**Product:** energy-storing prosthetic foot, right side, size 24 cm, with a lifelike cover

**Who and why**
- A public health service buys feet by tender for its limb-fitting centres. The wearers are active walkers of up to 80 kg who vary their pace and go outdoors.
- They need a soft landing and a push at the end of the step. Many have a long residual limb and little room for a foot.

**Volume and price**
- 1,500 a year.
- Delivered price at most EUR 500, cover and tooling included.

**Size and mass**
- Length 240 mm, to fit a size 24 shoe; at most 90 mm wide at the ball.
- Sole shaped for a shoe whose heel is 10 mm above the ball.
- At most 95 mm from the ground under the ball to the top of the leg connection.
- At most 600 g with cover.

**Leg connection (fixed)**
- Fits the four-screw receiver of a 30 mm leg tube: male pyramid, 17 mm across the flats at the top, flats leaning 15°, head 11.5 mm high.
- It stands on a dome of 25 mm radius, 40 mm across at its foot. The receiver's M8 set screws are tightened to 15 N m.

**Strength and feel**
- ISO 10328, level P4: 1,230 N for 2 million steps, 2,065 N proof, 3,098 N ultimate; on the toe at 20° and on the heel at 15°.
- Under 1,230 N, the heel gives at least 10 mm and the toe at least 20 mm.
- Follows ground that slopes 5° to either side.

**Use and care**
- Outdoors, −20 to 50 °C, rain and dirt. No charging, no adjustment by the wearer.
- Fitting centres must be able to take the cover off, clean the foot and inspect the load-bearing parts with hand tools.

## Design

Positions: x runs from the leg axis toward the heel, z up from the ground under the ball.

**What the step asks**

1. An 80 kg wearer loads the foot with about 900 N in an ordinary step, but the test loads size it. At push-off the force acts near x = −145, leaning 20°. Its lever to the ankle clamp is about 120 mm, so 1,230 N gives 147 N m and 3,098 N gives 371 N m. At landing the force acts under the heel at x = 27.

**Two leaves instead of an ankle joint**

2. The foot bends; it has no pivot. A pin with rubber bumpers would fit the height, but with bumpers 30 mm from the pin, 147 N m puts 4.9 kN on the front one. On 40 × 20 mm that is 6 N/mm², well above the 1 to 3 N/mm² usual for rubber that must last, and the pin would wear in wet grit.

3. The keel runs from under the ankle to the toes, and a heel leaf is bolted below it at midfoot. A solid rubber heel is the alternative. At the 95 mm height limit it could be 46 mm deep, and 10 mm of travel would squeeze it by 22%, which rubber bears. It loses because rubber turns more of the landing energy into heat than a laminate spring does.

4. Both leaves are carbon and epoxy laminate. A steel keel of equal stiffness would be 0.8 times as thick and four times as heavy: about 330 g instead of 82 g, which breaks the 600 g limit. The laminate is taken at 1,450 N/mm² breaking stress, half of that for 2 million steps, and a third where the load fully reverses.

**Thickness where the keel works hardest**

5. The keel is 10 mm thick in the clamp and 5.3 mm at x = −34. From there it thins at 2° to 5 mm at the heel bolts, 25 plies of 0.2 mm, and to 2.2 mm at the tip. It is up to 55 mm wide, which leaves room for the cover's walls within the 90 mm limit. At x = −62 the stress is 1,230 × 70 / (53 × 5² / 6) = 390 N/mm², against 725 allowed. The bolts set the thickness: beside them a keel of 4.2 mm would see an estimated 710 N/mm², and 1,790 at 3,098 N, above the breaking stress. At 5 mm these fall to 500 and 1,260.

6. Landing bends the keel's shank the other way, and this sizes its root. With estimated stresses of +554 and −292 N/mm², the use is 423/483 + 131/1,450 = 0.97.

7. A 3 mm slit splits the toe so that each half follows the ground. It stops at x = −104.5, ahead of the bolted joint.

**A heel that stiffens as it closes**

8. The heel leaf is 4.6 mm thick to its arch and 3.2 mm under the heel. It lies against the keel as far back as x = −57. On the unbent shape, 1,230 N × 78 mm over a section of 152 mm³ gives 630 N/mm². At 3,098 N the same sum gives 1,590, above the breaking stress, so a rubber wedge between the leaves must share the load. It also makes the heel stiffen evenly.

9. Two M5 bolts hold the leaf. The leaf levers on the keel 27 mm behind them, so even without the wedge they see 3,098 × 78 / 27 = 8.9 kN, against 10 kN of preload before the lock nuts' drag, which takes part of the 5 N m. The torque has to be worked out anew with that drag.

**Clamping laminate to metal**

10. The ankle adapter is aluminium 7075. In steel it would weigh 212 g instead of 76 g and take the foot past 600 g. Set screws at 15 N m press with about 9 kN each, so the pyramid is a separate piece of hardened stainless steel 420. Titanium would save about 15 g, which the mass target doesn't need and the price target discourages.

11. One M8 and two M6 screws clamp the keel from below. With torque = 0.2 × force × diameter they pull 15.6 kN and 9.2 kN each. About the front of the seat this holds 850 N m, against 320 N m at the ultimate load. A 3 mm stainless plate spreads the pull over the laminate.

12. Ahead of the seat the adapter's tongue curves away, so the keel can bend there. A rubber buffer fills the gap.

**A cover that comes off**

13. The cover is polyurethane rubber with 2.9 mm side walls, which stretch over the leaves. The keel's toe lies on a rubber pad in a pocket. The heel leaf rests on a solid cushion, and its tip snaps into a slot in the heel wall. Nothing is glued to the cover, so it comes off for cleaning and inspection.

**Making it at 1,500 a year**

- **Leaves:** prepreg plies cured in heated matched dies, then jig-drilled. The dies set both faces, so the ply count has to follow the thickness. Edges have 1° of draft.
- **Adapter:** milled from flat bar. A forging die would have to be paid off over few pieces and would still leave the seats to mill.
- **Pyramid:** turned, socket broached, flats and spigot milled, hardened.
- **Plate:** laser-cut and tumbled.
- **Rubber pieces:** pressed in simple two-part moulds.
- **Cover:** solid toes and thin walls don't cure in the same time. Toe and heel blocks are therefore moulded first, and the cover is cured round them.
- **Bought:** screws, bolts, washers and lock nuts. There are no cables, hoses or motors, and nothing for the wearer to charge or adjust.

**Assembly and service**

1. Bond the pyramid into the adapter and the buffer under its tongue.
2. Place keel and backing plate. Drive the three screws with thread locker before the pyramid's bond cures: M8 to 25 N m, M6 to 11 N m.
3. Bond toe pad and wedge under the keel.
4. Bolt on the heel leaf, 5 N m, still to be corrected for the lock nuts' drag. It covers the three screws, so it must come off before they can be tightened again.
5. Push the foot toe first into the cover and stretch the heel over the leaf with a horn.

**Check against the brief**

| Target | Verdict |
|---|---|
| Length 240 mm, ball at most 90 mm | Met: 240 and about 82 mm |
| Heel 10 mm above ball | Met: 10 mm |
| Height at most 95 mm | Met: 86.3 mm |
| Mass at most 600 g | Met by estimate: 485 to 520 g; to be weighed |
| Leg connection | Met: drawn to the given sizes |
| ISO 10328 P4 | To be tested; at 3,098 N the sum in point 5 gives 980 of 1,450 N/mm², and the estimate beside the heel bolts is 1,790 × (4.2 / 5)² = 1,260. The test must show that the root holds at 554 × 3,098 / 1,230 = 1,395, and that the wedge takes enough load off the heel leaf, which would see 1,590 without it. The wedge's share must be calculated first, and the leaf thickened if that share is too small |
| Heel 10 mm, toe 20 mm | Heel to be tested, toe open; estimates 12 mm at the heel, and at the toe 21 mm from the first touch of the cover's toes but only 16 mm at the toe pad, short of the 20: the keel bends about 0.8 times as far as one of 4.2 mm at the bolts would. Thicker toe halves will lower both toe figures, so the keel's thickness and taper must be reworked to reach 20 mm within the allowed stresses |
| 5° side slope | To be tested; estimate 7° with 900 N on one half of the toe, which thicker halves will lower |
| −20 to 50 °C, rain and dirt | Open: the cover needs a drain, then to be tested |
| Cover off, parts open to inspection | Met by layout: snap fit, ordinary screws; the force that frees the cover is to be tested |
| EUR 500 | Not costed; parts, cover, tooling and delivery have to be priced before release. Served by the milled adapter, steel pyramid, simple moulds and bought fasteners |

Weak spots, all open:
- The keel's root has only 3% in hand for 2 million steps and 4% at 3,098 N, both on estimates. Its stress needs a closer calculation, and the root more thickness if the margin doesn't hold.
- On a stair edge the keel is estimated at 760 N/mm² at 1,230 N, too much for every step, as 725 is allowed. How many stair steps it bears is still to be worked out, and the keel must be thickened if they are too few.
- With all the load on the very tip of one toe half, that half may break at about 1,440 N. A stumble could do that and throw the wearer, so both halves must be thicker; the load to allow for and the thickness have to be worked out, against the side slope and the toe's travel.
- From about 2,200 N at landing, the heel leaf's end is estimated to meet the keel's tail. The stress this puts in both, up to 3,098 N, has yet to be found.
- The cover is open at the top and has no drain, so it must be taken off and dried after a soaking. For use in rain it needs a drain, which isn't in the model yet.

To the buyer: the model that follows still has the thinner toe halves. Their change and the other open points hold up its release, and no one should walk on the foot before they are settled and it is tested.

design.py (build123d, millimetres) builds the pieces and their assembly, and ends with product, the parts list, where each made piece names the folder of its shop programs. Its other words: bodies: what moves as one, the first standing still; joins: how the copies of a body hold; joints: a tree, each at 0 in the pose drawn; springs: their two ends; order: each copy with the way it comes from, and how far; show: about six seconds of the product at work; flexes: a piece that bends as the hinge; bends: pressed aside as the other moves; part_of: the larger machine; carries: the load of its use; yearly: how many are made in a year; spec: the ratings, loads, sizes and flows of such a product; turn: leaves its place by turning.

FILE: design.py
"""Dynamic response prosthetic foot, right, size 24, for a wearer of 80 kg.

Pieces are drawn as aligned on the bench: the leg axis is Z, the toes point to -X, the inner side is -Y,
the ball lies on z = 0 and the heel HEEL_HEIGHT above it.
"""

import functools
import math
from bisect import bisect

from build123d import *


# ---------------------------------------------------------------- shell
TOE_X, HEEL_X, HEEL_HEIGHT = -179, 61, 10
SKIN = [  # x, inner edge, outer edge, sole, seam, crown, y of the crown, fullness, lean of the inner and of the outer wall
    (TOE_X, -31, 45, 1, 8, 20, -18, 2.6, 0, 0),
    (-156, -35, 43, 0.5, 9, 21, -19, 2.6, 0, 0),
    (-136, -37, 41.5, 0, 10.5, 25, -18, 2.5, 0, 0),
    (-117, -39, 42, 0, 12, 32, -15, 2.2, 0, 0),
    (-98, -39.5, 41.5, 1, 14, 43, -10, 2.1, 1, 5),
    (-78, -37, 38.5, 3, 18, 58, -4, 2, 1, 10),
    (-58, -33.5, 36.5, 6, 24, 76.5, 1, 2, -1.5, 8),
    (-39, -32, 35.5, 8.5, 27, 90, 0, 2.7, -3.5, 5),
    (-15, -32.5, 34, HEEL_HEIGHT, 27.5, 98, 0, 3.6, -5, 2.5),
    (10, -34, 32, HEEL_HEIGHT, 27, 98, 0, 3.6, 1.5, 4.5),
    (35, -35, 31, HEEL_HEIGHT, 27, 98, 0, 3.1, 11, 7),
    (HEEL_X, -36, 31, HEEL_HEIGHT, 27, 98, 0, 2.2, 16.5, 10),
]
SOLE_FULLNESS = 3.3
LEAN_HEIGHT = 50  # the walls take their lean over this height above the seam
HEEL_ROUND, HEEL_FLARE, FLARE_Z = 36, 11, 50  # the heel's rounding in plan; the back flares out toward the rim
SEAM = 0.3  # the mould's parting leaves a land this high all round, and behind the toes a ridge this wide
RIM = [(-90, 85), (-61, 73.5), (-34, 65.5), (-5, 62), (30, 65.5), (58, 75.5), (80, 84)]  # x, z: dips under the ankle bones
TOES = [  # tip x, tip y, rounding of the tip, knuckle's rise, knuckle behind the tip
    (TOE_X, -18.5, 16, 0.9, 28), (-171, 3, 11, 0.9, 24), (-163.5, 16, 10, 0.9, 24), (-151.5, 27.5, 9, 0.7, 20), (-137, 36.5, 10, 0, 18)]
GROOVES = [  # between the toes: x and y of the notch, x and y where it fades out, depth
    (-165, -4, -116, -10, 3.6), (-159, 10, -104, 11, 3.4), (-147.5, 22.5, -104, 24, 3), (-134, 32.5, -102, 35, 2.2)]
TOE_DROOP, DROOP_LENGTH = 0.42, 35
NAILS = [  # x, y, length, width, fullness
    (-168, -18.5, 15, 16, 2.8), (-166, 1.5, 7, 7, 2.4), (-159.5, 14.5, 6, 6.5, 2.4), (-148.5, 26, 5, 5, 2.2), (-134.5, 36, 4, 3.5, 2.2)]
NAIL_DEPTH = 0.9
RIB_POINTS = [10, 8, 5, 6, 5, 6, 5, 6, 4, 9]  # points of a loft rib on each half of each toe
MOUTH = [  # the opening in plan, from one corner of the heel wall round the front to the other
    (42, -13), (31.5, -18), (18, -23), (2, -27.5), (-13, -29.5), (-25, -28.5), (-36, -25.5), (-45, -19.5), (-50.5, -11), (-53.5, -2), (-54, 6),
    (-51, 13), (-40, 19.5), (-24, 23.5), (-9, 24), (7, 23), (27, 18), (39, 13.5)]
HEEL_WALL_X, HEEL_WALL_R, HEEL_WALL_HALF = 50, 45, 8  # the nearly flat inner face of the heel, and half its width at the rim
LIP = 3  # depth of the thickened rim
WALL = 2.9  # of the instep and the sides, which carry nothing and spread to let the core out and the leaves in
SOLE_T, BALL_T, HEEL_T = 3, 5.5, 3.8  # the sole under the arch, its floor under the toe pad, and the wall round the heel
SOLE_GROOVE = 10  # under the foot the toes' grooves fade out within this length
ROOM_X, ROOM_END_X = -126, 56  # ahead of ROOM_X the toes are solid, but for a pocket for the keel and its pad
LITTLE_TOE_FILL, FILL_LENGTH = 8, 22  # the hollow keeps clear of the little toe
ROOF = [(ROOM_X, 5.5), (-112, 3.4), (-98, 3.2), (-60, 3.6), (-30, WALL), (HEEL_X, WALL)]  # x, wall of the instep taken upright
CUSHION_X, CUSHION_RAMP = 10, 35  # the heel leaf lies on a solid cushion, which rises from the floor at this angle
CHEEK_T, CHEEK_H = 4, 1.5  # the cushion's cheeks hold the leaf sideways, and stand this far over it
# The thick parts of toes and heel are moulded first, as two blocks; the shell is cured round them and fuses with them
COVER, TOP_COVER, HEEL_COVER = 2, 2.5, 3  # the shell's skin under the blocks, over the toes and behind the heel
TOE_BLOCK = [  # x, y, corner radius: its plan runs inside the notches between the toes
    (ROOM_X, 31.5, 0), (-146, 21, 5), (-155.5, 17, 3), (-155.5, 7.5, 1), (-161.5, 6, 3), (-161.5, -7, 1), (-172, -10, 5), (-172, -26, 5), (-157, -32, 20), (ROOM_X, -34, 0)]
FLOOR_MARGIN, HEEL_BLOCK_Z, HEEL_BLOCK_W = 1, 46, 50  # the toe block's floor runs on under the whole pad; the heel block ends out of sight
SHELL_PLAY = 0.3  # round the leaves in their pockets

# ---------------------------------------------------------------- adapter
DECK_Z, ADAPTER_W, ADAPTER_BACK_R, ADAPTER_FRONT_X, TONGUE_CORNER_R = 67, 40, 23, -41.5, 4
DOME_R, DOME_FOOT_R, DOME_BLEND = 25, 20, 2  # the sphere that a four-screw pyramid receiver rides on
COLLAR_D = 20.5
COLLAR_SINK, COLLAR_PLAY = 3, 0.2  # the collar runs on down into the dome, and is bonded in a counterbore, on whose floor it seats
TONGUE_SLOPE = 20
TONGUE_T = 11
HOLE_X, HOLE_Z, HOLE_Y = -34.5, 60, 12  # the two front holes, where they meet the scallops' floor
HOLE_D, HOLE_MOUTH = 4.5, 6
SCALLOP_R, SCALLOP_Y, SCALLOP_AHEAD, SCALLOP_BLEND = 24, 25.5, 4.5, 2  # centres lie this far down the slope from the holes
RIB_KNEE_X = -34.5
RELIEF_X, RELIEF_SLOPE, RELIEF_R = -22, 10, 20  # ahead of this the tongue's underside curves away and leaves the keel free to bend
SCREW_X, SCREW_Y, SCREW_THREAD, SCREW_CORE = 11, 8, 10.5, 12  # two blind M6 holes behind the leg axis
EDGE_BREAK = 0.3
SPIGOT_AF, SPIGOT_R, SPIGOT_H, SPIGOT_PLAY, LEAD_IN = 14, 3, 13, 0.1, 0.5  # square, so that the flats stand true to the foot; bonded in its play
POCKET_DEPTH, SPIGOT_CORNER = SPIGOT_H + 0.5, SPIGOT_R + 0.2  # the spigot bears on its flats only
SPIGOT_BLEND = 1  # at the spigot's root; a chamfer of this size on the pocket's mouth clears it
DOME_CENTRE_Z = DECK_Z - math.sqrt(DOME_R ** 2 - DOME_FOOT_R ** 2)
DOME_TOP_Z = round(DOME_CENTRE_Z + math.sqrt(DOME_R ** 2 - (COLLAR_D / 2) ** 2), 1)

# ---------------------------------------------------------------- pyramid (male, for the four-screw receiver of a 30 mm leg tube)
PYRAMID_H, PYRAMID_AF, PYRAMID_LEAN = 11.5, 17, 15
HEAD_D, HEAD_LEAN, HEAD_ROUND = 20, 12, 1.2  # the turned cone that is left at the corners
FLAT_H, FLAT_BLEND, NECK_BLEND = 10, 1, 1
COLLAR_EDGE, COLLAR_SLOPE, COLLAR_ROUND = 1, 20, 0.8
SOCKET_AF, SOCKET_DEPTH, SOCKET_MOUTH = 7, 6, 8.4  # the hexagon socket in its top
PILOT_D, PILOT_DEPTH = SOCKET_AF - 0.1, SOCKET_DEPTH + 1  # leaves room for the broach's chips
THREAD_DEPTH, CORE_DEPTH = 9.6, 11.6  # M8, from below; it ends in the collar and leaves the neck solid

# ---------------------------------------------------------------- leaves
# Both are carbon and epoxy prepreg, laid up ply by ply and cured in heated matched dies: lengthwise plies between two twill faces, and a core of weave at 45 degrees.
# This laminate bends with a modulus of 105,000 N/mm2 and breaks at 1450, or at 75 between its plies; it bears half of each for 2 million steps,
# and a third where the load reverses in full. Heel strike and push-off bend the keel's shank opposite ways.
LAMINATE = "carbon fibre and epoxy prepreg laminate"
PLY, CORE_PLIES, EDGE_DRAFT = 0.2, 4, 1
KEEL_Z, KEEL_SLOPE = 57, 22.5
SEAT_R, SEAT_UNDER_R = 50, 70  # where the level seat turns into the slope
KEEL_SEAT_T, KEEL_ROOT_T, KEEL_JOINT_T, KEEL_TOE_T = 10, 5.8, 5, 2.2  # in the clamp, ahead of it, at the heel bolts and at the tip
ROOT_TAPER, TAPER_R, TOE_TAPER = 2, 200, 1.4  # the keel thins at these angles from its root to the bolts, and from the ball to its tip
TAIL_X, TAIL_R, TAIL_CURL, TAIL_HALF = 46, 45, 25, 13  # the keel runs on behind the adapter, where its face curls down
KEEL_TIP_X, BALL_Z, BALL_R, BALL_TOP_R = -152, 9, 70, 54  # the keel lies level on the toe pad
JOINT_X, BOLT_Y = -82, 11  # middle of the face where the leaves are bolted
KEEL_PLAN = [(TAIL_X, TAIL_HALF, 5), (14, 21.5, 60), (-10, 22, 80), (-45, 27, 100), (-125, 28, 40), (KEEL_TIP_X, 14.5, 13)]  # x, half width, corner radius
SLIT_W, SLIT_END_X = 3, -106  # lets the toe follow uneven ground; it ends in the full thickness of the ball
LEAF_T, LEAF_HEEL_T = 4.6, 3.2  # of the heel leaf, from the bolts to its arch, and under the heel
ARCH_X, ARCH_R, LEAF_HEEL_R, LEAF_CURL = -42, 45, 50, 24
HEEL_SEAT_X, HEEL_SEAT_Z, LEAF_TIP_X = 27, 16.5, 53
LEAF_FRONT_X = JOINT_X - 9
LEAF_PLAN = [(LEAF_TIP_X, 16, 14), (HEEL_SEAT_X, 20, 60), (ARCH_X, 22, 200), (LEAF_FRONT_X, 22, 5)]
HEEL_FLEX, KEEL_FLEX, SIDE_ROLL = 5, 12, 7  # degrees
FLEX_X = -52

# ---------------------------------------------------------------- small pieces
WEDGE_X, WEDGE_HALF = (-42, -17), 18  # 80 Shore A; lies on both leaves, so that the heel stiffens evenly as they close
BUFFER_X, BUFFER_HALF = (-9.5, 5.5), 18  # 60 Shore A; fills the gap under the tongue, measured up the slope from the front holes
PEG_D, PEG_TOP = HOLE_D - 0.1, 5.5  # the buffer's pegs end deep in the front holes
PAD_END_X, PAD_HALF, PAD_R = -97, 24.5, 10  # 70 Shore A; a sole under the whole forefoot
PAD_LIP, PAD_LIP_X = 1.5, -136  # its lip wraps the keel's tips and takes the thrust of push-off
PUSH_X = -145  # the middle of the pad's pressure at push-off
PLATE_X, PLATE_HALF, PLATE_T, PLATE_R = (-7.5, 18.5), 16, 3, 4  # spreads the three screws' pull over the laminate
M5, M5_CLEAR, M6, M6_CORE, M6_CLEAR, M8, M8_CORE, M8_CLEAR, M8_WIDE = 5, 5.3, 6, 5, 6.6, 8, 6.8, 8.4, 9
WASHER_D, WASHER_T = 15, 1
REAR_SCREW_L, CENTRE_SCREW_L, BOLT_L = 22, 25, 20


def sin(degrees):
    return math.sin(math.radians(degrees))


def cos(degrees):
    return math.cos(math.radians(degrees))


def tan(degrees):
    return math.tan(math.radians(degrees))


def sloped(x, z, degrees):
    """A plane through (x, 0, z) that rises toward the heel."""
    return Plane((x, 0, z), x_dir=(cos(degrees), 0, sin(degrees)), z_dir=(-sin(degrees), 0, cos(degrees)))


FLOOR = sloped(HOLE_X, HOLE_Z, TONGUE_SLOPE)  # of the scallops
SEAT = FLOOR.offset(-TONGUE_T)  # the adapter's seat curves down to this slope
SEAT_KNEE_X = SEAT.origin.X + (KEEL_Z - SEAT.origin.Z) / tan(TONGUE_SLOPE)
SEAT_BEND_X = SEAT_KNEE_X + SEAT_R * tan(TONGUE_SLOPE / 2)  # where adapter and keel leave the level
SEAT_UNDER_Z, SHANK_SLOPE = KEEL_Z - KEEL_SEAT_T, KEEL_SLOPE + ROOT_TAPER
SHANK = sloped(SEAT_BEND_X - SEAT_R * tan(SHANK_SLOPE / 2), KEEL_Z, SHANK_SLOPE)  # the keel's upper face ahead of the seat
ROOT = SHANK.from_local_coords((-SEAT_R * tan(SHANK_SLOPE / 2), 0, -KEEL_ROOT_T))  # its underside runs straight from here to the ball
JOINT = sloped(JOINT_X, ROOT.Z + (JOINT_X - ROOT.X) * tan(KEEL_SLOPE), KEEL_SLOPE)
FROM_BELOW = Rot(X=180)


# ================================================================ the shell's form
def mix(a, b, t):
    return a + (b - a) * t


def ease(t):
    t = min(max(t, 0), 1)
    return t * t * (3 - 2 * t)


def row_at(rows, x):
    """The row at x, on fair curves through the given rows."""
    k = min(max(bisect([r[0] for r in rows], x) - 1, 0), len(rows) - 2)
    before, a, b, after = rows[max(k - 1, 0)], rows[k], rows[k + 1], rows[min(k + 2, len(rows) - 1)]
    step = b[0] - a[0]
    t = (x - a[0]) / step
    return [mix(p, q, t * t * (3 - 2 * t)) + step * t * (1 - t) * ((1 - t) * (q - o) / (b[0] - before[0]) - t * (r - p) / (after[0] - a[0]))
            for o, p, q, r in zip(before[1:], a[1:], b[1:], after[1:])]


def oval(turn, fullness):
    """A point of the unit oval: fullness 2 is a circle, 6 nearly a square."""
    c, s = math.cos(turn), math.sin(turn)
    size = (abs(c) ** fullness + abs(s) ** fullness) ** (1 / fullness)
    return c / size, s / size


def sole_depth(across):
    """How much of its depth the sole has, from the inner edge (-1) to the outer (1)."""
    return max(1 - abs(across) ** SOLE_FULLNESS, 0) ** 0.45


def skin_points(station, lane, part):
    """A point of the upper and one of the sole. Lanes are the halves of the toes, carried on to the heel; part runs 0 to 1 across one."""
    toe = lane // 2
    tip_x, tip_y, rounding, knuckle, knuckle_at = TOES[toe]
    groove = GROOVES[(lane - 1) // 2] if 0 < lane < len(RIB_POINTS) - 1 else None
    off = part if lane % 2 else 1 - part  # 0 on the toe's ridge, 1 in the groove or on the seam

    # where this line of the loft ends at the toes
    if groove:
        off = math.sin(1.15 * off) / math.sin(1.15)
        flank = (1 - math.sqrt(1 - 0.9 * off ** 2)) / (1 - math.sqrt(0.1))
        end = mix(tip_x, groove[0], flank ** (0.8 + (groove[0] - tip_x) / 40))
        rounds, droops = mix(rounding, 5, off ** 2), mix(tip_x, groove[0] - 8, ease(off))
    else:
        wide = oval(off * math.pi / 2, SKIN[0][7])[1]
        rounds = rounding * math.sqrt(1 - wide ** 2 / 2)
        end, droops = tip_x + rounding - rounds, tip_x
    x = station + (end - TOE_X) * max(1 - (station - TOE_X) / 125, 0) ** 2

    # the plain section there
    inner, outer, sole, seam, crown, ridge, fullness, lean_in, lean_out = row_at(SKIN, x)

    def turn_at(y):
        c = min((y - ridge) / (outer - ridge if y > ridge else ridge - inner), 0.98)
        return math.atan2((1 - abs(c) ** fullness) ** (1 / fullness), -c)

    def groove_y(g):
        return mix(g[1], g[3], ease((x - g[0]) / (g[2] - g[0])))

    middle = tip_y + (sum(groove_y(g) - g[1] for g in GROOVES[toe - 1:toe + 1]) / 2 if toe else 0)
    turn = turn_at(mix(middle, groove_y(groove), off)) if groove else mix(turn_at(middle), math.pi * (lane > 0), off)
    even = math.pi * (sum(RIB_POINTS[:lane]) + part * RIB_POINTS[lane]) / sum(RIB_POINTS)
    side, rise = oval(math.pi - mix(turn, even, ease((station + 135) / 85)), fullness)
    half, lean = (outer - ridge, lean_out) if side > 0 else (ridge - inner, lean_in)
    high = (crown - seam) * rise
    deep = (seam - sole) * sole_depth((2 * (ridge + side * half) - inner - outer) / (outer - inner))

    # knuckles, grooves and the droop of the toes
    high += knuckle * math.exp(-((x - tip_x - knuckle_at) / 6) ** 2) * (1 - off ** 2) ** 2
    if groove:
        faded = ease((x - groove[0]) / (groove[2] - groove[0])) ** 1.6
        sunk = (1 - faded) * mix(flank, math.sin(off * math.pi / 2) ** 2, 0.1 + 0.9 * faded)
        high, deep = high - groove[4] * sunk, deep * (1 - 0.3 * sunk * (1 - ease((x - groove[0]) / SOLE_GROOVE)))
    high *= 1 - TOE_DROOP * max(1 - (x - droops) / DROOP_LENGTH, 0) ** 2

    # both ends are rounded off onto the seam
    into_toe, into_heel = max(1 - (x - end) / rounds, 0), max(1 - (HEEL_X - x) / HEEL_ROUND, 0)
    full = math.sqrt(max(1 - into_toe ** 2 - into_heel ** 2, 0))
    pinch = 0
    if into_toe and not groove:
        pinch = mix(0.5, off * (1.7 - 1.2 * off - 0.3 * full), ease(2 * into_toe))
        x = tip_x + rounding * (1 - into_toe * math.sqrt(1 - (1 - pinch) * wide ** 2))
    if into_heel:
        pinch = 0.5 + 0.3 * (rise - full)
        x = HEEL_X - HEEL_ROUND * (1 - into_heel * math.sqrt(1 - (1 - pinch) * side ** 2))
    points = []
    for z, proud in ((seam + SEAM / 2 + high * full, 0), (seam - SEAM / 2 - deep * full, SEAM * ease((station - TOE_X) / DROOP_LENGTH))):
        y = ridge + side * (half + proud - lean * ease((z - seam) / LEAN_HEIGHT)) * math.sqrt(1 - pinch * into_heel ** 2)
        y = middle + (y - middle) * math.sqrt(1 - pinch * into_toe ** 2)
        points.append(Vector(x + HEEL_FLARE * ease((z - FLARE_Z) / LEAN_HEIGHT) * ease(x / HEEL_X), y, z))
    return points


@functools.cache
def skin_faces():
    """The upper and the sole, each lofted through ribs from the toes to the heel."""
    nose = 24
    stations = [TOE_X + nose * (1 - cos(90 * k / 12)) for k in range(12)]
    stations += [mix(TOE_X + nose, HEEL_X - HEEL_ROUND, (k / 28) ** 1.2) for k in range(29)]
    stations += [HEEL_X - HEEL_ROUND * (1 - sin(90 * k / 14)) for k in range(1, 15)]
    across = [(lane, k / count) for lane, count in enumerate(RIB_POINTS) for k in range(count)] + [(len(RIB_POINTS) - 1, 1)]
    ribs = [[skin_points(station, *place) for place in across] for station in stations]
    return [Shell.make_loft([Wire([Edge.make_spline([p[half] for p in rib], parameters=list(range(len(across))))]) for rib in ribs]).face()
            for half in (0, 1)]


def seam_faces(upper, lower):
    """The ruled faces between two faces whose edges run side by side."""
    return [Face.make_surface_from_curves(a, min(lower.edges(), key=lambda b: (b @ 0.5 - a @ 0.5).length)) for a in upper.edges()]


def closed(faces):
    solid = Solid(Shell(faces))
    return solid if solid.volume > 0 else solid.fix()


def nail(x, y, length, width, fullness):
    """What is taken from a toe to leave a domed nail inside a sunk outline."""
    upper = skin_faces()[0]
    centre, normal = max(upper.find_intersection_points(Axis((x, y, 0), (0, 0, 1))), key=lambda hit: hit[0].Z)
    up = normal * math.copysign(1, normal.Z)
    plane = Plane(centre, x_dir=Vector(0, 1, 0).cross(up), z_dir=up)

    def ring(size, count):
        spots = [plane.from_local_coords((c * size * length / 2, s * size * width / 2)) for c, s in (oval(2 * math.pi * k / count, fullness) for k in range(count))]
        return [min((hit for hit, _ in upper.find_intersection_points(Axis(spot, up))), key=lambda hit: (hit - spot).length) for spot in spots]

    depth = NAIL_DEPTH * min(1, 0.3 + width / 20)
    outline = ring(1, 16)
    foot = Edge.make_spline([p - up * depth for p in outline], periodic=True)
    brim = Edge.make_spline([p + (p - centre).normalized() * depth * 1.4 + up * depth for p in outline], periodic=True)
    dome = Face.make_surface(Wire([foot]), [centre - up * depth * 0.2, *(p - up * depth * 0.35 for p in ring(0.65, 8))])
    lid = Face.make_surface(Wire([brim]), [centre + up * depth * 2])
    return closed([dome, lid, Face.make_surface_from_curves(foot, brim)])


def above_rim(drop=0):
    with BuildPart() as above:
        with BuildSketch(Plane.XZ):
            with BuildLine():
                rim = Spline([(x, z - drop) for x, z in RIM])
                Polyline(rim @ 1, (RIM[-1][0], 120), (RIM[0][0], 120), rim @ 0)
            make_face()
        extrude(amount=60, both=True)
    return above.part


@functools.cache
def skin():
    upper, sole = skin_faces()
    return closed([upper, sole, *seam_faces(upper, sole)])


@functools.cache
def shell_outside():
    """The shell as if it were solid."""
    with BuildPart() as outside:
        add(skin())
        add(above_rim(), mode=Mode.SUBTRACT)
        add([nail(*sizes) for sizes in NAILS], mode=Mode.SUBTRACT)
    return outside.part


def inside_skin(x, wall, sole_t, roof_t, heel_t=HEEL_T, short=0):
    """The outline at x that lies these thicknesses inside the plain skin, and stops short of its outer edge by so much more."""
    inner, outer, sole, seam, crown, ridge, fullness, lean_in, lean_out = row_at(SKIN, x)
    outer -= short
    narrow = math.sqrt(1 - max((x - HEEL_X + HEEL_ROUND) / (HEEL_ROUND - heel_t), 0) ** 2)
    vault, trough = [], []
    for k in range(17):
        side, rise = oval(math.pi * k / 16, fullness)
        half, lean = (outer - ridge, lean_out) if side > 0 else (ridge - inner, lean_in)
        high = (crown - roof_t - seam) * rise
        vault.append((x, narrow * (ridge + side * (half - wall - lean * ease(high / LEAN_HEIGHT))), seam + high))
        side = oval(math.pi * k / 16, SOLE_FULLNESS)[0]
        trough.append((x, narrow * (inner + outer - side * (outer - inner - 2 * wall)) / 2, seam - (seam - sole - sole_t) * sole_depth(side) * narrow))
    return Wire([Edge.make_spline(points, parameters=list(range(17))) for points in (vault, trough)])


def room_section(x):
    wall = mix(WALL, HEEL_T, ease((x - HEEL_SEAT_X + 5) / 15))
    return inside_skin(x, wall, SOLE_T, row_at(ROOF, x)[0], short=LITTLE_TOE_FILL * ease(1 - (x - ROOM_X) / FILL_LENGTH))


def toe_pocket():
    """The room for the keel's tips and their pad."""
    with BuildPart() as pocket:
        with BuildSketch():
            add(plan(KEEL_PLAN))
            offset(amount=PAD_LIP + SHELL_PLAY)
            with Locations((PAD_END_X, 0)):
                Rectangle(300, 100, align=(Align.MIN, Align.CENTER), mode=Mode.SUBTRACT)
        extrude(amount=KEEL_Z)
        add(below(keel_under()).moved(Pos(Z=-SHELL_PLAY)), mode=Mode.SUBTRACT)
        with BuildSketch(Plane.XY.offset(BALL_T)):
            add(pad_plan())
            offset(amount=SHELL_PLAY)
        extrude(amount=KEEL_Z)
        add(below(keel_top()).moved(Pos(Z=SHELL_PLAY)), mode=Mode.INTERSECT)
    return pocket.part


@functools.cache
def toe_filling():
    """What the toe block takes up in the shell, with its pocket: it follows the skin above and below."""
    with BuildPart() as filling:
        with BuildSketch():
            add(Face(fair([(ROOM_X, 0, 0), *TOE_BLOCK, (ROOM_X, 0, 0)])).clean())
        extrude(amount=KEEL_Z, dir=(0, 0, 1))
        with BuildSketch():
            add(pad_plan())
            offset(amount=SHELL_PLAY + FLOOR_MARGIN)
            with Locations((ROOM_X, 0)):
                Rectangle(100, 100, align=(Align.MAX, Align.CENTER), mode=Mode.SUBTRACT)
        extrude(amount=BALL_T)
        for rise in (COVER, -TOP_COVER):
            add(skin().moved(Pos(Z=rise)), mode=Mode.INTERSECT)
    return filling.part


def make_toe_block():
    with BuildPart() as block:
        add(toe_filling())
        add(toe_pocket(), mode=Mode.SUBTRACT)
    return block.part


def heel_pocket():
    """The room for the heel leaf's tip."""
    with BuildPart() as pocket:
        with BuildSketch():
            add(plan(LEAF_PLAN))
            offset(amount=SHELL_PLAY)
            with Locations((HEEL_SEAT_X - 10, 0)):
                Rectangle(300, 100, align=(Align.MAX, Align.CENTER), mode=Mode.SUBTRACT)
        extrude(amount=KEEL_Z)
        add(below(leaf_top()).moved(Pos(Z=SHELL_PLAY)), mode=Mode.INTERSECT)
        add(below(leaf_under()).moved(Pos(Z=-SHELL_PLAY)), mode=Mode.SUBTRACT)
    return pocket.part


@functools.cache
def heel_lining():
    """The cushion with its cheeks, and the heel's inner wall with the slot that catches the leaf; both run on into the skin."""
    with BuildPart() as wall:
        with Locations((HEEL_WALL_X, 0)):
            Box(HEEL_WALL_R, 100, 250)
        with Locations((HEEL_WALL_X - HEEL_WALL_R, 0)):
            Cylinder(HEEL_WALL_R, 300, mode=Mode.SUBTRACT)
        add(heel_pocket(), mode=Mode.SUBTRACT)
    with BuildPart() as lining:
        with BuildSketch():
            add(plan(LEAF_PLAN))
            offset(amount=SHELL_PLAY + CHEEK_T)
        extrude(amount=KEEL_Z)
        add(below(leaf_top()).moved(Pos(Z=CHEEK_H)), mode=Mode.INTERSECT)
        with Locations(sloped(CUSHION_X, HEEL_HEIGHT + SOLE_T, CUSHION_RAMP)):
            Box(300, 100, 100, align=(Align.CENTER, Align.CENTER, Align.MIN), mode=Mode.SUBTRACT)
        with BuildSketch():
            add(plan(LEAF_PLAN))
            offset(amount=SHELL_PLAY)
        add(extrude(amount=KEEL_Z, mode=Mode.PRIVATE) - below(leaf_under()), mode=Mode.SUBTRACT)
        add(wall.part)
    return lining.part


@functools.cache
def heel_filling():
    """All of the heel that lies inside the skin over the heel block."""
    end_x = HEEL_X - HEEL_COVER - 0.5
    return Solid.make_loft([inside_skin(mix(CUSHION_X - 5, end_x, sin(84 * k / 16) / sin(84)), COVER, COVER, COVER, HEEL_COVER) for k in range(17)])


@functools.cache
def make_heel_block():
    with BuildPart() as block:
        add(heel_filling())
        Box(2 * HEEL_X, HEEL_BLOCK_W, 2 * HEEL_BLOCK_Z, mode=Mode.INTERSECT)
        add(heel_lining(), mode=Mode.INTERSECT)
    return block.part


@functools.cache
def shell_room():
    """The hollow of the shell with its mouth."""
    mouth_z = RIM[3][1] - 3 * LIP
    with BuildPart() as room:
        add(Solid.make_loft([room_section(mix(ROOM_X, ROOM_END_X, sin(84 * k / 30) / sin(84))) for k in range(31)]))
        add(above_rim(LIP), mode=Mode.SUBTRACT)
        split(bisect_by=Plane.XY.offset(BALL_T))
        with BuildSketch(Plane.XY.offset(mouth_z)):
            with BuildLine():
                mouth = Spline((HEEL_WALL_X + 1, 2 - HEEL_WALL_HALF), *MOUTH, (HEEL_WALL_X + 1, HEEL_WALL_HALF - 1))
                Line(mouth @ 1, mouth @ 0)
            make_face()
        extrude(amount=100 - mouth_z)
        add(heel_lining(), mode=Mode.SUBTRACT)
    return room.part


def make_foot_shell():
    with BuildPart() as shell:
        add(shell_outside())
        for hollow in (shell_room(), toe_filling(), make_heel_block()):
            add(hollow, mode=Mode.SUBTRACT)
    return shell.part


# ================================================================ the leaves' form
def meet(a, slope_a, b, slope_b):
    """Where two lines of the side view cross, each given by a point (x, z) and its slope in degrees."""
    x = (b[1] - a[1] + a[0] * tan(slope_a) - b[0] * tan(slope_b)) / (tan(slope_a) - tan(slope_b))
    return x, a[1] + (x - a[0]) * tan(slope_a)


def on(plane, along=0, up=0):
    point = plane.from_local_coords((along, 0, up))
    return point.X, point.Z


def fair(corners):
    """Straights from corner to corner, each (u, v, radius), joined by arcs."""
    points, edges = [Vector(*c[:2]) for c in corners], []
    last = points[0]
    for before, corner, after, (_, _, radius) in zip(points, points[1:], points[2:], corners[1:]):
        way_in, way_out = (corner - before).normalized(), (after - corner).normalized()
        reach = radius * tan(way_in.get_angle(way_out) / 2)
        assert (corner - way_in * reach - last).dot(way_in) > 0, corner
        edges.append(Edge.make_line(last, corner - way_in * reach))
        last = corner + way_out * reach
        if radius:
            edges.append(Edge.make_tangent_arc(corner - way_in * reach, way_in, last))
    return Wire([*edges, Edge.make_line(last, points[-1])])


def side_line(corners):
    """A line of the side view from toe to heel, run on past its ends."""
    ends = [tuple(Vector(*a[:2]) + (Vector(*a[:2]) - Vector(*b[:2])).normalized() * 30)[:2] for a, b in (corners[:2], corners[:-3:-1])]
    return Plane.XZ * fair([(*ends[0], 0), *corners[1:-1], (*ends[1], 0)])


def below(line, half=50):
    """All that lies under a line of the side view."""
    a, b = line @ 0, line @ 1
    rest = Wire.make_polygon([b, (b.X, 0, -40), (a.X, 0, -40), a], close=False)
    return Solid.extrude(Pos(Y=-half) * Face(Wire([*line.edges(), *rest.edges()])), (0, 2 * half, 0))


def plan(corners):
    """A symmetric outline from the corners of one side."""
    start = (corners[0][0], 0, 0)
    return Face(fair([start, *corners, *((x, -y, r) for x, y, r in corners[::-1]), start])).clean()


def keel_top():
    """It thickens from the tip to the ball, and again from behind the heel bolts to the seat."""
    toe, joint, curl_x = (KEEL_TIP_X, BALL_Z + KEEL_TOE_T), on(JOINT, 0, KEEL_JOINT_T), ADAPTER_BACK_R + TAIL_R * tan(TAIL_CURL / 2)
    return side_line([(*toe, 0), (*meet(toe, TOE_TAPER, joint, KEEL_SLOPE), BALL_TOP_R), (*meet(joint, KEEL_SLOPE, on(SHANK), SHANK_SLOPE), TAPER_R),
                      (*on(SHANK), SEAT_R), (curl_x, KEEL_Z, TAIL_R), (curl_x + 10, KEEL_Z - 10 * tan(TAIL_CURL), 0)])


def keel_under():
    """Level on the pad, straight along the heel leaf, and level again on the backing plate."""
    return side_line([(KEEL_TIP_X, BALL_Z, 0), (*meet((0, BALL_Z), 0, on(JOINT), KEEL_SLOPE), BALL_R),
                      (*meet(on(JOINT), KEEL_SLOPE, (0, SEAT_UNDER_Z), 0), SEAT_UNDER_R), (TAIL_X, SEAT_UNDER_Z, 0)])


def leaf_line(arch_depth, heel_depth):
    """A side line of the heel leaf, this far under its upper face at the arch and at the heel."""
    arch, radius = Vector(meet(on(JOINT), KEEL_SLOPE, (ARCH_X, 0), 90)), LEAF_HEEL_R - LEAF_HEEL_T + heel_depth
    centre = Vector(HEEL_SEAT_X, HEEL_SEAT_Z + LEAF_HEEL_R)

    def falling(point, r):
        """The slope of the line from a point that touches the heel's curve from below."""
        way = centre - point
        return math.degrees(math.atan2(way.Y, way.X) - math.asin(r / way.length))

    turn = KEEL_SLOPE - falling(arch, LEAF_HEEL_R - LEAF_HEEL_T)
    knee = arch - Vector(arch_depth * tan(turn / 2), arch_depth).rotate(Axis.Z, KEEL_SLOPE)
    tip = (HEEL_SEAT_X + radius * sin(LEAF_CURL), centre.Y - radius * cos(LEAF_CURL))
    return side_line([(*on(JOINT, -10, -arch_depth), 0), (knee.X, knee.Y, ARCH_R - arch_depth),
                      (*meet((knee.X, knee.Y), falling(knee, radius), tip, LEAF_CURL), radius), (*tip, 0)])


def leaf_top():
    return leaf_line(0, 0)


def leaf_under():
    return leaf_line(LEAF_T, LEAF_HEEL_T)


def adapter_under():
    relief = meet(on(SEAT), TONGUE_SLOPE, (RELIEF_X, 0), 90)
    return side_line([(*meet(relief, RELIEF_SLOPE, (ADAPTER_FRONT_X, 0), 90), 0), (*relief, RELIEF_R), (SEAT_KNEE_X, KEEL_Z, SEAT_R), (ADAPTER_BACK_R, KEEL_Z, 0)])


def height_at(line, x):
    """The point of a side line at x, and the plane that touches it there."""
    low, high = 0, 1
    for _ in range(40):
        low, high = ((low + high) / 2, high) if (line @ ((low + high) / 2)).X < x else (low, (low + high) / 2)
    way = line % low
    return sloped(x, (line @ low).Z, math.degrees(math.atan2(way.Z, way.X)))


def mid_keel(x):
    """The height of the middle of the keel's thickness at x."""
    return (height_at(keel_under(), x).origin.Z + height_at(keel_top(), x).origin.Z) / 2


def pair(plane, y):
    return [plane.location * Pos(Y=side * y) for side in (-1, 1)]


def laminate(top, under, corners):
    """A leaf between two side lines, with the dies' draft on its edge."""
    with BuildPart() as leaf:
        with BuildSketch():
            add(plan(corners))
        extrude(amount=KEEL_Z + 5, taper=EDGE_DRAFT)
        add(below(top), mode=Mode.INTERSECT)
        add(below(under), mode=Mode.SUBTRACT)
    return leaf.part


def slit():
    with BuildSketch() as slot:
        SlotCenterPoint((KEEL_TIP_X, 0), (SLIT_END_X, 0), SLIT_W)
    return slot.sketch


def clamp_holes(z):
    """The holes for the three screws under the adapter: each one's mouth at this height, and its diameter."""
    return [(Pos(Z=z), M8_WIDE), *((at, M6_CLEAR) for at in pair(Plane((SCREW_X, 0, z)), SCREW_Y))]


def keel_holes():
    return [*clamp_holes(KEEL_Z), *((at, M5_CLEAR) for at in pair(JOINT.offset(KEEL_JOINT_T), BOLT_Y))]


def keel_as_pressed():
    with BuildPart() as keel:
        add(laminate(keel_top(), keel_under(), KEEL_PLAN))
        with BuildSketch(Plane.XY.offset(BALL_Z - 1)):
            add(slit())
        extrude(amount=20, taper=-EDGE_DRAFT, mode=Mode.SUBTRACT)
    return keel.part


def make_keel():
    with BuildPart() as keel:
        add(keel_as_pressed())
        for at, d in keel_holes():
            with Locations(at):
                Hole(d / 2, 2 * KEEL_SEAT_T)
    return keel.part


def leaf_holes():
    return [(at, M5_CLEAR) for at in pair(JOINT, BOLT_Y)]


def leaf_as_pressed():
    return laminate(leaf_top(), leaf_under(), LEAF_PLAN)


def make_heel_leaf():
    with BuildPart() as leaf:
        add(leaf_as_pressed())
        for at, d in leaf_holes():
            with Locations(at):
                Hole(d / 2, 2 * LEAF_T)
    return leaf.part


def make_heel_wedge():
    with BuildPart() as wedge:
        with BuildSketch():
            with Locations((sum(WEDGE_X) / 2, 0)):
                RectangleRounded(WEDGE_X[1] - WEDGE_X[0], 2 * WEDGE_HALF, 2)
        extrude(amount=KEEL_Z)
        add(below(keel_under()), mode=Mode.INTERSECT)
        add(below(leaf_top()), mode=Mode.SUBTRACT)
    return wedge.part


def under_buffer():
    return below(keel_top()).moved(SEAT.location.inverse())


def make_tongue_buffer():
    with BuildPart() as buffer:
        with BuildSketch():
            with Locations((sum(BUFFER_X) / 2, 0)):
                RectangleRounded(BUFFER_X[1] - BUFFER_X[0], 2 * BUFFER_HALF, 2)
        extrude(amount=TONGUE_T, both=True)
        add(below(adapter_under()).moved(SEAT.location.inverse()), mode=Mode.INTERSECT)
        add(under_buffer(), mode=Mode.SUBTRACT)
        with Locations(*pair(Plane.XY, HOLE_Y)):
            Cylinder(PEG_D / 2, PEG_TOP, align=(Align.CENTER, Align.CENTER, Align.MIN))
        chamfer(buffer.edges().group_by(Axis.Z)[-1], LEAD_IN)
    return buffer.part


def pad_plan():
    with BuildSketch() as outline:
        add(plan(KEEL_PLAN))
        offset(amount=PAD_LIP)
        with Locations((PAD_END_X, 0)):
            RectangleRounded(100, 2 * PAD_HALF, PAD_R, align=(Align.MAX, Align.CENTER), mode=Mode.INTERSECT)
    return outline.sketch


def make_toe_pad():
    with BuildPart() as keel_bed:
        with BuildSketch():
            add(plan(KEEL_PLAN))
            offset(amount=-BALL_Z * tan(EDGE_DRAFT))
            with Locations((PAD_LIP_X, 0)):
                Rectangle(100, 100, align=(Align.MIN, Align.CENTER))
        extrude(amount=KEEL_Z + 5)
        add(below(keel_under()), mode=Mode.SUBTRACT)
    with BuildPart() as pad:
        with BuildSketch(Plane.XY.offset(BALL_T)):
            add(pad_plan())
            add(slit(), mode=Mode.SUBTRACT)
        extrude(amount=KEEL_Z)
        add(below(keel_top()), mode=Mode.INTERSECT)
        add(keel_bed.part, mode=Mode.SUBTRACT)
    return pad.part


def plate_plan():
    return plan([(x, PLATE_HALF, PLATE_R) for x in PLATE_X[::-1]])


def make_backing_plate():
    with BuildPart() as plate:
        with BuildSketch():
            add(plate_plan())
        extrude(amount=PLATE_T)
        for at, d in clamp_holes(PLATE_T):
            with Locations(at):
                Hole(d / 2)
    return plate.part


# ================================================================ ankle
def adapter_plan():
    with BuildSketch() as outline:
        with Locations((ADAPTER_FRONT_X, 0)):
            Rectangle(-ADAPTER_FRONT_X, ADAPTER_W, align=(Align.MIN, Align.CENTER))
        fillet(outline.vertices().group_by(Axis.X)[0], TONGUE_CORNER_R)
        Circle(ADAPTER_BACK_R)
        Rectangle(200, ADAPTER_W, mode=Mode.INTERSECT)
    return outline.sketch


def make_ankle_adapter():
    with BuildPart() as scallop:
        with BuildSketch(FLOOR):
            with Locations((-SCALLOP_AHEAD, SCALLOP_Y)):
                Circle(SCALLOP_R)
        extrude(amount=20)
        fillet(scallop.faces().sort_by(Axis((0, 0, 0), FLOOR.z_dir))[0].edges(), SCALLOP_BLEND)
    with BuildPart() as adapter:
        # deck and dome, cut to the outline
        with BuildSketch(Plane.XZ) as section:
            with Locations((0, DOME_CENTRE_Z)):
                Circle(DOME_R)
            Rectangle(60, DOME_TOP_Z, align=(Align.MIN, Align.MIN), mode=Mode.INTERSECT)
            Rectangle(60, DECK_Z, align=(Align.MIN, Align.MIN))
            fillet(section.vertices().sort_by_distance((DOME_FOOT_R, DECK_Z))[0], DOME_BLEND)
        revolve(axis=Axis.Z)
        extrude(adapter_plan(), amount=DOME_TOP_Z + 1, mode=Mode.INTERSECT)
        # the underside seats on the keel, which is screwed to it at the rear
        add(below(adapter_under()), mode=Mode.SUBTRACT)
        with Locations(*(at * FROM_BELOW for at, _ in clamp_holes(KEEL_Z)[1:])):
            CounterSinkHole(M6 / 2, M6 / 2 + EDGE_BREAK, SCREW_THREAD, 90)
            Hole(M6_CORE / 2, SCREW_CORE)
        # two scallops, and the rib between them
        add([scallop.part, scallop.part.mirror(Plane.XZ)], mode=Mode.SUBTRACT)
        with Locations(sloped(RIB_KNEE_X, DECK_Z, TONGUE_SLOPE)):
            Box(30, ADAPTER_W, 10, align=(Align.MAX, Align.CENTER, Align.MIN), mode=Mode.SUBTRACT)
        with Locations(*pair(FLOOR, HOLE_Y)):
            CounterSinkHole(HOLE_D / 2, HOLE_MOUTH / 2, 2 * TONGUE_T, 90)
        # the pyramid's seat
        with Locations((0, 0, DOME_TOP_Z)):
            CounterBoreHole(M8_CLEAR / 2, (COLLAR_D + COLLAR_PLAY) / 2, COLLAR_SINK)
        with BuildSketch(Plane.XY.offset(DOME_TOP_Z)):
            RectangleRounded(SPIGOT_AF, SPIGOT_AF, SPIGOT_R)
        extrude(amount=-POCKET_DEPTH, mode=Mode.SUBTRACT)
        chamfer(adapter.faces().filter_by(Plane.XY).sort_by(Axis.Z)[-1].inner_wires()[0].edges(), SPIGOT_BLEND)
    return adapter.part


def pyramid_outline():
    """The turned head from the collar's rim to the top, as corners (r, z, radius)."""
    neck = meet((COLLAR_D / 2, COLLAR_EDGE), -COLLAR_SLOPE, (HEAD_D / 2, PYRAMID_H), 90 - HEAD_LEAN)
    return [(COLLAR_D / 2, -COLLAR_SINK, 0), (COLLAR_D / 2, COLLAR_EDGE, COLLAR_ROUND), (*neck, NECK_BLEND), (HEAD_D / 2, PYRAMID_H, HEAD_ROUND), (0, PYRAMID_H, 0)]


FLAT = sloped(PYRAMID_AF / 2, PYRAMID_H, -PYRAMID_LEAN)  # its Z runs up the flat that faces the heel


def make_pyramid():
    with BuildPart() as flat:
        with Locations(FLAT.offset(-FLAT_H)):
            Box(10, 2 * COLLAR_D, 2 * FLAT_H, align=(Align.MIN, Align.CENTER, Align.MIN))
        fillet(flat.edges().filter_by(Axis.Y).sort_by(Axis.X)[0], FLAT_BLEND)
    with BuildPart() as pyramid:
        with BuildSketch(Plane.XZ):
            with BuildLine():
                head = fair(pyramid_outline())
                add(head)
                Polyline(head @ 1, (0, -COLLAR_SINK), head @ 0)
            make_face()
        revolve(axis=Axis.Z)
        with PolarLocations(0, 4):
            add(flat.part, mode=Mode.SUBTRACT)
        with BuildSketch():
            RectangleRounded(SPIGOT_AF - SPIGOT_PLAY, SPIGOT_AF - SPIGOT_PLAY, SPIGOT_CORNER)
        extrude(amount=-SPIGOT_H)
        fillet(pyramid.faces().filter_by(Plane.XY).sort_by(Axis.Z)[1].inner_wires()[0].edges(), SPIGOT_BLEND)
        chamfer(pyramid.faces().sort_by(Axis.Z)[0].edges(), LEAD_IN)
        with Locations((0, 0, PYRAMID_H)):
            CounterSinkHole(PILOT_D / 2, SOCKET_MOUTH / 2, PILOT_DEPTH, 90)
        with BuildSketch(Plane.XY.offset(PYRAMID_H)):
            RegularPolygon(SOCKET_AF / 2, 6, major_radius=False)
        extrude(amount=-SOCKET_DEPTH, mode=Mode.SUBTRACT)
        with Locations(Pos(Z=-SPIGOT_H) * FROM_BELOW):
            CounterSinkHole(M8 / 2, M8 / 2 + EDGE_BREAK, THREAD_DEPTH, 90)
            Hole(M8_CORE / 2, CORE_DEPTH)
    return pyramid.part


# ================================================================ standard parts
def button_screw(d, length):
    """ISO 7380."""
    head_d, head_h, key = {M5: (9.5, 2.75, 3), M6: (10.5, 3.3, 4), M8: (14, 4.4, 5)}[d]
    with BuildPart() as screw:
        with BuildSketch(Plane.XZ):
            with BuildLine():
                crown = RadiusArc((0.62 * key, head_h), (head_d / 2, 0.15 * head_h), 0.5 * head_d)
                Polyline(crown @ 1, (head_d / 2, 0), (d / 2, 0), (d / 2, 0.6 - length), (d / 2 - 0.6, -length), (0, -length), (0, head_h), crown @ 0)
            make_face()
        revolve(axis=Axis.Z)
        with BuildSketch(Plane.XY.offset(head_h)):
            RegularPolygon(key / 2, 6, major_radius=False)
        extrude(amount=-0.6 * head_h, mode=Mode.SUBTRACT)
    return screw.part


def make_centre_screw():
    return button_screw(M8, CENTRE_SCREW_L)


def make_rear_screw():
    return button_screw(M6, REAR_SCREW_L)


def make_heel_bolt():
    return button_screw(M5, BOLT_L)


def make_washer():
    """ISO 7093 M5."""
    with BuildPart() as washer:
        Cylinder(WASHER_D / 2, WASHER_T, align=(Align.CENTER, Align.CENTER, Align.MIN))
        Hole(M5_CLEAR / 2)
    return washer.part


def make_lock_nut():
    """ISO 7040 M5."""
    with BuildPart() as nut:
        with BuildSketch(Plane.XZ):
            Polygon((2.5, 0), (4, 0), (4.6, 0.5), (4.6, 4.2), (4, 4.7), (3.8, 4.7), (3.2, 6.2), (2.5, 6.2), align=None)
        revolve(axis=Axis.Z)
        with BuildSketch():
            RegularPolygon(4, 6, major_radius=False)
        extrude(amount=7, mode=Mode.INTERSECT)
    return nut.part


BALL_TOUCH_X, HEEL_TOUCH_X = -101, 29
LEAN = math.degrees(math.atan((HEEL_HEIGHT - row_at(SKIN, BALL_TOUCH_X)[2]) / (HEEL_TOUCH_X - BALL_TOUCH_X)))
POSE = Pos(Z=HEEL_TOUCH_X * sin(LEAN) - (HEEL_HEIGHT - SEAM / 2) * cos(LEAN)) * Rot(Y=LEAN)


def at(x, y, z):
    return list((POSE * Pos(x, y, z)).position)


def way(vector):
    return list(Vector(vector).rotate(Axis.Y, LEAN))


def in_keel(x):
    return at(x, 0, mid_keel(x))

if __name__ == "__main__":
    rear_screw, bolt, washer, nut = make_rear_screw(), make_heel_bolt(), make_washer(), make_lock_nut()
    plate_z, under_washers, over_keel = SEAT_UNDER_Z - PLATE_T, JOINT.offset(-LEAF_T - WASHER_T), JOINT.offset(KEEL_JOINT_T)
    assembly = Compound(children=[
        POSE * make_foot_shell(),  # Foot shell-1
        POSE * make_toe_block(),  # Toe block-1
        POSE * make_heel_block(),  # Heel block-1
        POSE * make_keel(),  # Keel-1
        POSE * make_heel_leaf(),  # Heel leaf-1
        POSE * make_ankle_adapter(),  # Ankle adapter-1
        POSE * Pos(Z=DOME_TOP_Z) * make_pyramid(),  # Pyramid-1
        POSE * SEAT.location * make_tongue_buffer(),  # Tongue buffer-1
        POSE * make_heel_wedge(),  # Heel wedge-1
        POSE * make_toe_pad(),  # Toe pad-1
        POSE * Pos(Z=plate_z) * make_backing_plate(),  # Backing plate-1
        POSE * Pos(Z=plate_z) * FROM_BELOW * make_centre_screw(),  # Centre screw with thread lock-1
        *[POSE * place * FROM_BELOW * rear_screw for place, _ in clamp_holes(plate_z)[1:]],  # Rear screw with thread lock
        *[POSE * place * FROM_BELOW * bolt for place in pair(under_washers, BOLT_Y)],  # Heel bolt
        *[POSE * place * washer for face in (under_washers, over_keel) for place in pair(face, BOLT_Y)],  # Washer
        *[POSE * place * nut for place in pair(over_keel.offset(WASHER_T), BOLT_Y)],  # Lock nut
    ])

UP, DOWN, OFF_JOINT = way((0, 0, 1)), way((0, 0, -1)), way(-JOINT.z_dir)
product = {
    "name": "Dynamic response prosthetic foot, right, size 24",
    "yearly": 1500,
    "part_of": "prosthetic leg",
    "pieces": {
        "Foot shell": {"folder": "foot_shell", "material": "rubber", "finish": "#e3aa7d plastic"},  # cast polyurethane elastomer
        "Toe block": {"folder": "toe_block", "material": "rubber", "finish": "#e3aa7d plastic"},  # the shell's polyurethane
        "Heel block": {"folder": "heel_block", "material": "rubber", "finish": "#e3aa7d plastic"},  # the shell's polyurethane
        "Keel": {"folder": "keel", "material": "bakelite", "true_material": LAMINATE, "finish": "#1c1c20 plastic"},  # carbon and epoxy laminate
        "Heel leaf": {"folder": "heel_leaf", "material": "bakelite", "true_material": LAMINATE, "finish": "#1c1c20 plastic"},  # carbon and epoxy laminate
        "Ankle adapter": {"folder": "ankle_adapter", "material": "aluminium 7075-T6", "finish": "#101014 anodised"},
        "Pyramid": {"folder": "pyramid", "material": "stainless steel 420", "finish": "stainless steel"},
        "Tongue buffer": {"folder": "tongue_buffer", "material": "rubber NR", "finish": "black rubber"},
        "Heel wedge": {"folder": "heel_wedge", "material": "rubber NR", "finish": "black rubber"},
        "Toe pad": {"folder": "toe_pad", "material": "rubber NR", "finish": "black rubber"},
        "Backing plate": {"folder": "backing_plate", "material": "stainless steel 316", "finish": "stainless steel"},
        "Centre screw with thread lock": {"bought": f"ISO7380 M8x{CENTRE_SCREW_L}", "material": "alloy steel 42CrMo4", "finish": "#1b1b1e zinc flake"},  # class 10.9, 25 N m
        "Rear screw with thread lock": {"bought": f"ISO7380 M6x{REAR_SCREW_L}", "material": "alloy steel 42CrMo4", "finish": "#1b1b1e zinc flake"},  # class 10.9, 11 N m
        "Heel bolt": {"bought": f"ISO7380 M5x{BOLT_L}", "material": "stainless steel 316", "finish": "stainless steel"},  # A4-80, 5 N m
        "Washer": {"bought": f"large washer ISO7093 M5, {WASHER_D} x {WASHER_T}", "material": "stainless steel 316", "finish": "stainless steel"},
        "Lock nut": {"bought": "ISO7040 M5", "material": "stainless steel 316", "finish": "stainless steel"},
    },
    "bodies": {
        "sole": ["Foot shell-1", "Toe block-1", "Heel block-1", "Heel leaf-1"],
        "forefoot": ["Keel-1", "Toe pad-1", "Heel wedge-1"],
        "arch": ["Heel bolt-1", "Heel bolt-2", "Washer-1", "Washer-2", "Washer-3", "Washer-4", "Lock nut-1", "Lock nut-2"],
        "ankle": ["Ankle adapter-1", "Pyramid-1", "Tongue buffer-1", "Backing plate-1", "Centre screw with thread lock-1",
                  "Rear screw with thread lock-1", "Rear screw with thread lock-2"]},
    "joins": [["Pyramid-1", "Ankle adapter-1", "glue"], ["Tongue buffer-1", "Ankle adapter-1", "glue"], ["Heel wedge-1", "Keel-1", "glue"],
              ["Toe pad-1", "Keel-1", "glue"], ["Foot shell-1", "Toe block-1", "overmould"], ["Foot shell-1", "Heel block-1", "overmould"],
              ["Heel leaf-1", "Heel block-1", "snap"]],
    # All three axes are elastic and worked by the wearer's weight; nothing is driven, wired or supplied.
    # The heel gives 3.5 mm in standing and its range, 14 mm, under 1400 N; leaf and wedge bear from the first newton, and there is no stop to strike.
    # The keel's range, 21 mm at the toe, takes 1230 N and stores 9 J. The side roll's takes 900 N on one half of the toe.
    "joints": [
        {"name": "heel flex", "type": "hinge", "on": "sole", "moves": "forefoot", "at": at((KEEL_TIP_X + PAD_END_X) / 2, 0, (BALL_T + BALL_Z) / 2), "axis": [0, 1, 0],
         "range": [0, HEEL_FLEX], "flexes": "Toe pad-1"},
        {"name": "side roll", "type": "hinge", "on": "forefoot", "moves": "arch", "at": at(*JOINT.origin), "axis": way(JOINT.x_dir),
         "range": [-SIDE_ROLL, SIDE_ROLL], "flexes": "Heel leaf-1"},
        {"name": "keel flex", "type": "hinge", "on": "arch", "moves": "ankle", "at": in_keel(FLEX_X), "axis": [0, -1, 0],
         "range": [0, KEEL_FLEX], "flexes": "Keel-1"}],
    "springs": [{"copy": "Heel leaf-1", "from": ["sole", at(HEEL_SEAT_X, 0, HEEL_SEAT_Z)], "to": ["forefoot", at(*JOINT.origin)]}],
    "bends": [["Heel wedge-1", "Heel leaf-1"], ["Tongue buffer-1", "Keel-1"], ["Foot shell-1", "Keel-1"]],
    "order": [
        {"put": ["Ankle adapter-1"]},
        {"put": ["Pyramid-1"], "from": UP, "travel": 15},
        {"put": ["Tongue buffer-1"], "from": way(-SEAT.z_dir), "travel": 15},
        {"put": ["Keel-1"], "from": DOWN, "travel": 30},
        {"put": ["Backing plate-1"], "from": DOWN, "travel": 15},
        {"put": ["Centre screw with thread lock-1", "Rear screw with thread lock-1", "Rear screw with thread lock-2"], "from": DOWN, "travel": 35},
        {"put": ["Toe pad-1"], "from": DOWN, "travel": 10},
        {"put": ["Heel wedge-1"], "from": OFF_JOINT, "travel": 10},
        {"put": ["Heel leaf-1"], "from": DOWN, "travel": 40},
        {"put": ["Washer-1", "Washer-2"], "from": OFF_JOINT, "travel": 10},
        {"put": ["Heel bolt-1", "Heel bolt-2"], "from": OFF_JOINT, "travel": 30},
        {"put": ["Washer-3", "Washer-4"], "from": way(JOINT.z_dir), "travel": 15},
        {"put": ["Lock nut-1", "Lock nut-2"], "from": way(JOINT.z_dir), "travel": 15},
        # the blocks are set on the mould's core, and the shell is cured round them
        {"group": "shell", "steps": [{"put": ["Toe block-1", "Heel block-1"]}, {"put": ["Foot shell-1"], "from": UP, "travel": 80}]},
        # toe first; the heel is stretched over the heel leaf with a horn, until the leaf's tip snaps into its slot
        {"put": ["@shell"], "turn": {"at": at(PAD_LIP_X, 0, BALL_Z), "axis": [0, 1, 0], "angle": 12}, "from": way((-cos(25), 0, -sin(25))), "travel": 220}],
    "show": [
        {"move": {"heel flex": HEEL_FLEX}, "seconds": 1},
        {"move": {"heel flex": 0}, "seconds": 0.7},
        {"move": {"side roll": SIDE_ROLL / 2}, "seconds": 0.6},
        {"move": {"side roll": -SIDE_ROLL / 2}, "seconds": 1},
        {"move": {"side roll": 0}, "seconds": 0.6},
        {"move": {"keel flex": KEEL_FLEX}, "seconds": 1.4},
        {"move": {"keel flex": 0}, "seconds": 0.7}],
    # The foot is sized for the loads of ISO 10328 P4, which are 1230 N for 2 million steps, 2065 N to prove and 3098 N once,
    # from a plate at 20 degrees under the toe and from one at 15 degrees under the heel.
    "carries": [{"on": ["Pyramid-1"], "newtons": 900}],
    "spec": {
        "size": [HEEL_X - TOE_X, None, None],
        "use": "outdoor", "celsius": [-20, 50],
        "loads": [  # push-off and landing of a wearer of 80 kg
            {"on": "Keel-1", "newtons": 900, "way": way((sin(20), 0, cos(20))), "at": at(PUSH_X, 0, BALL_Z)},
            {"on": "Heel leaf-1", "newtons": 900, "way": way((-sin(15), 0, cos(15))), "at": at(HEEL_SEAT_X, 0, HEEL_SEAT_Z)}],
        "grams": 485,
    },
}
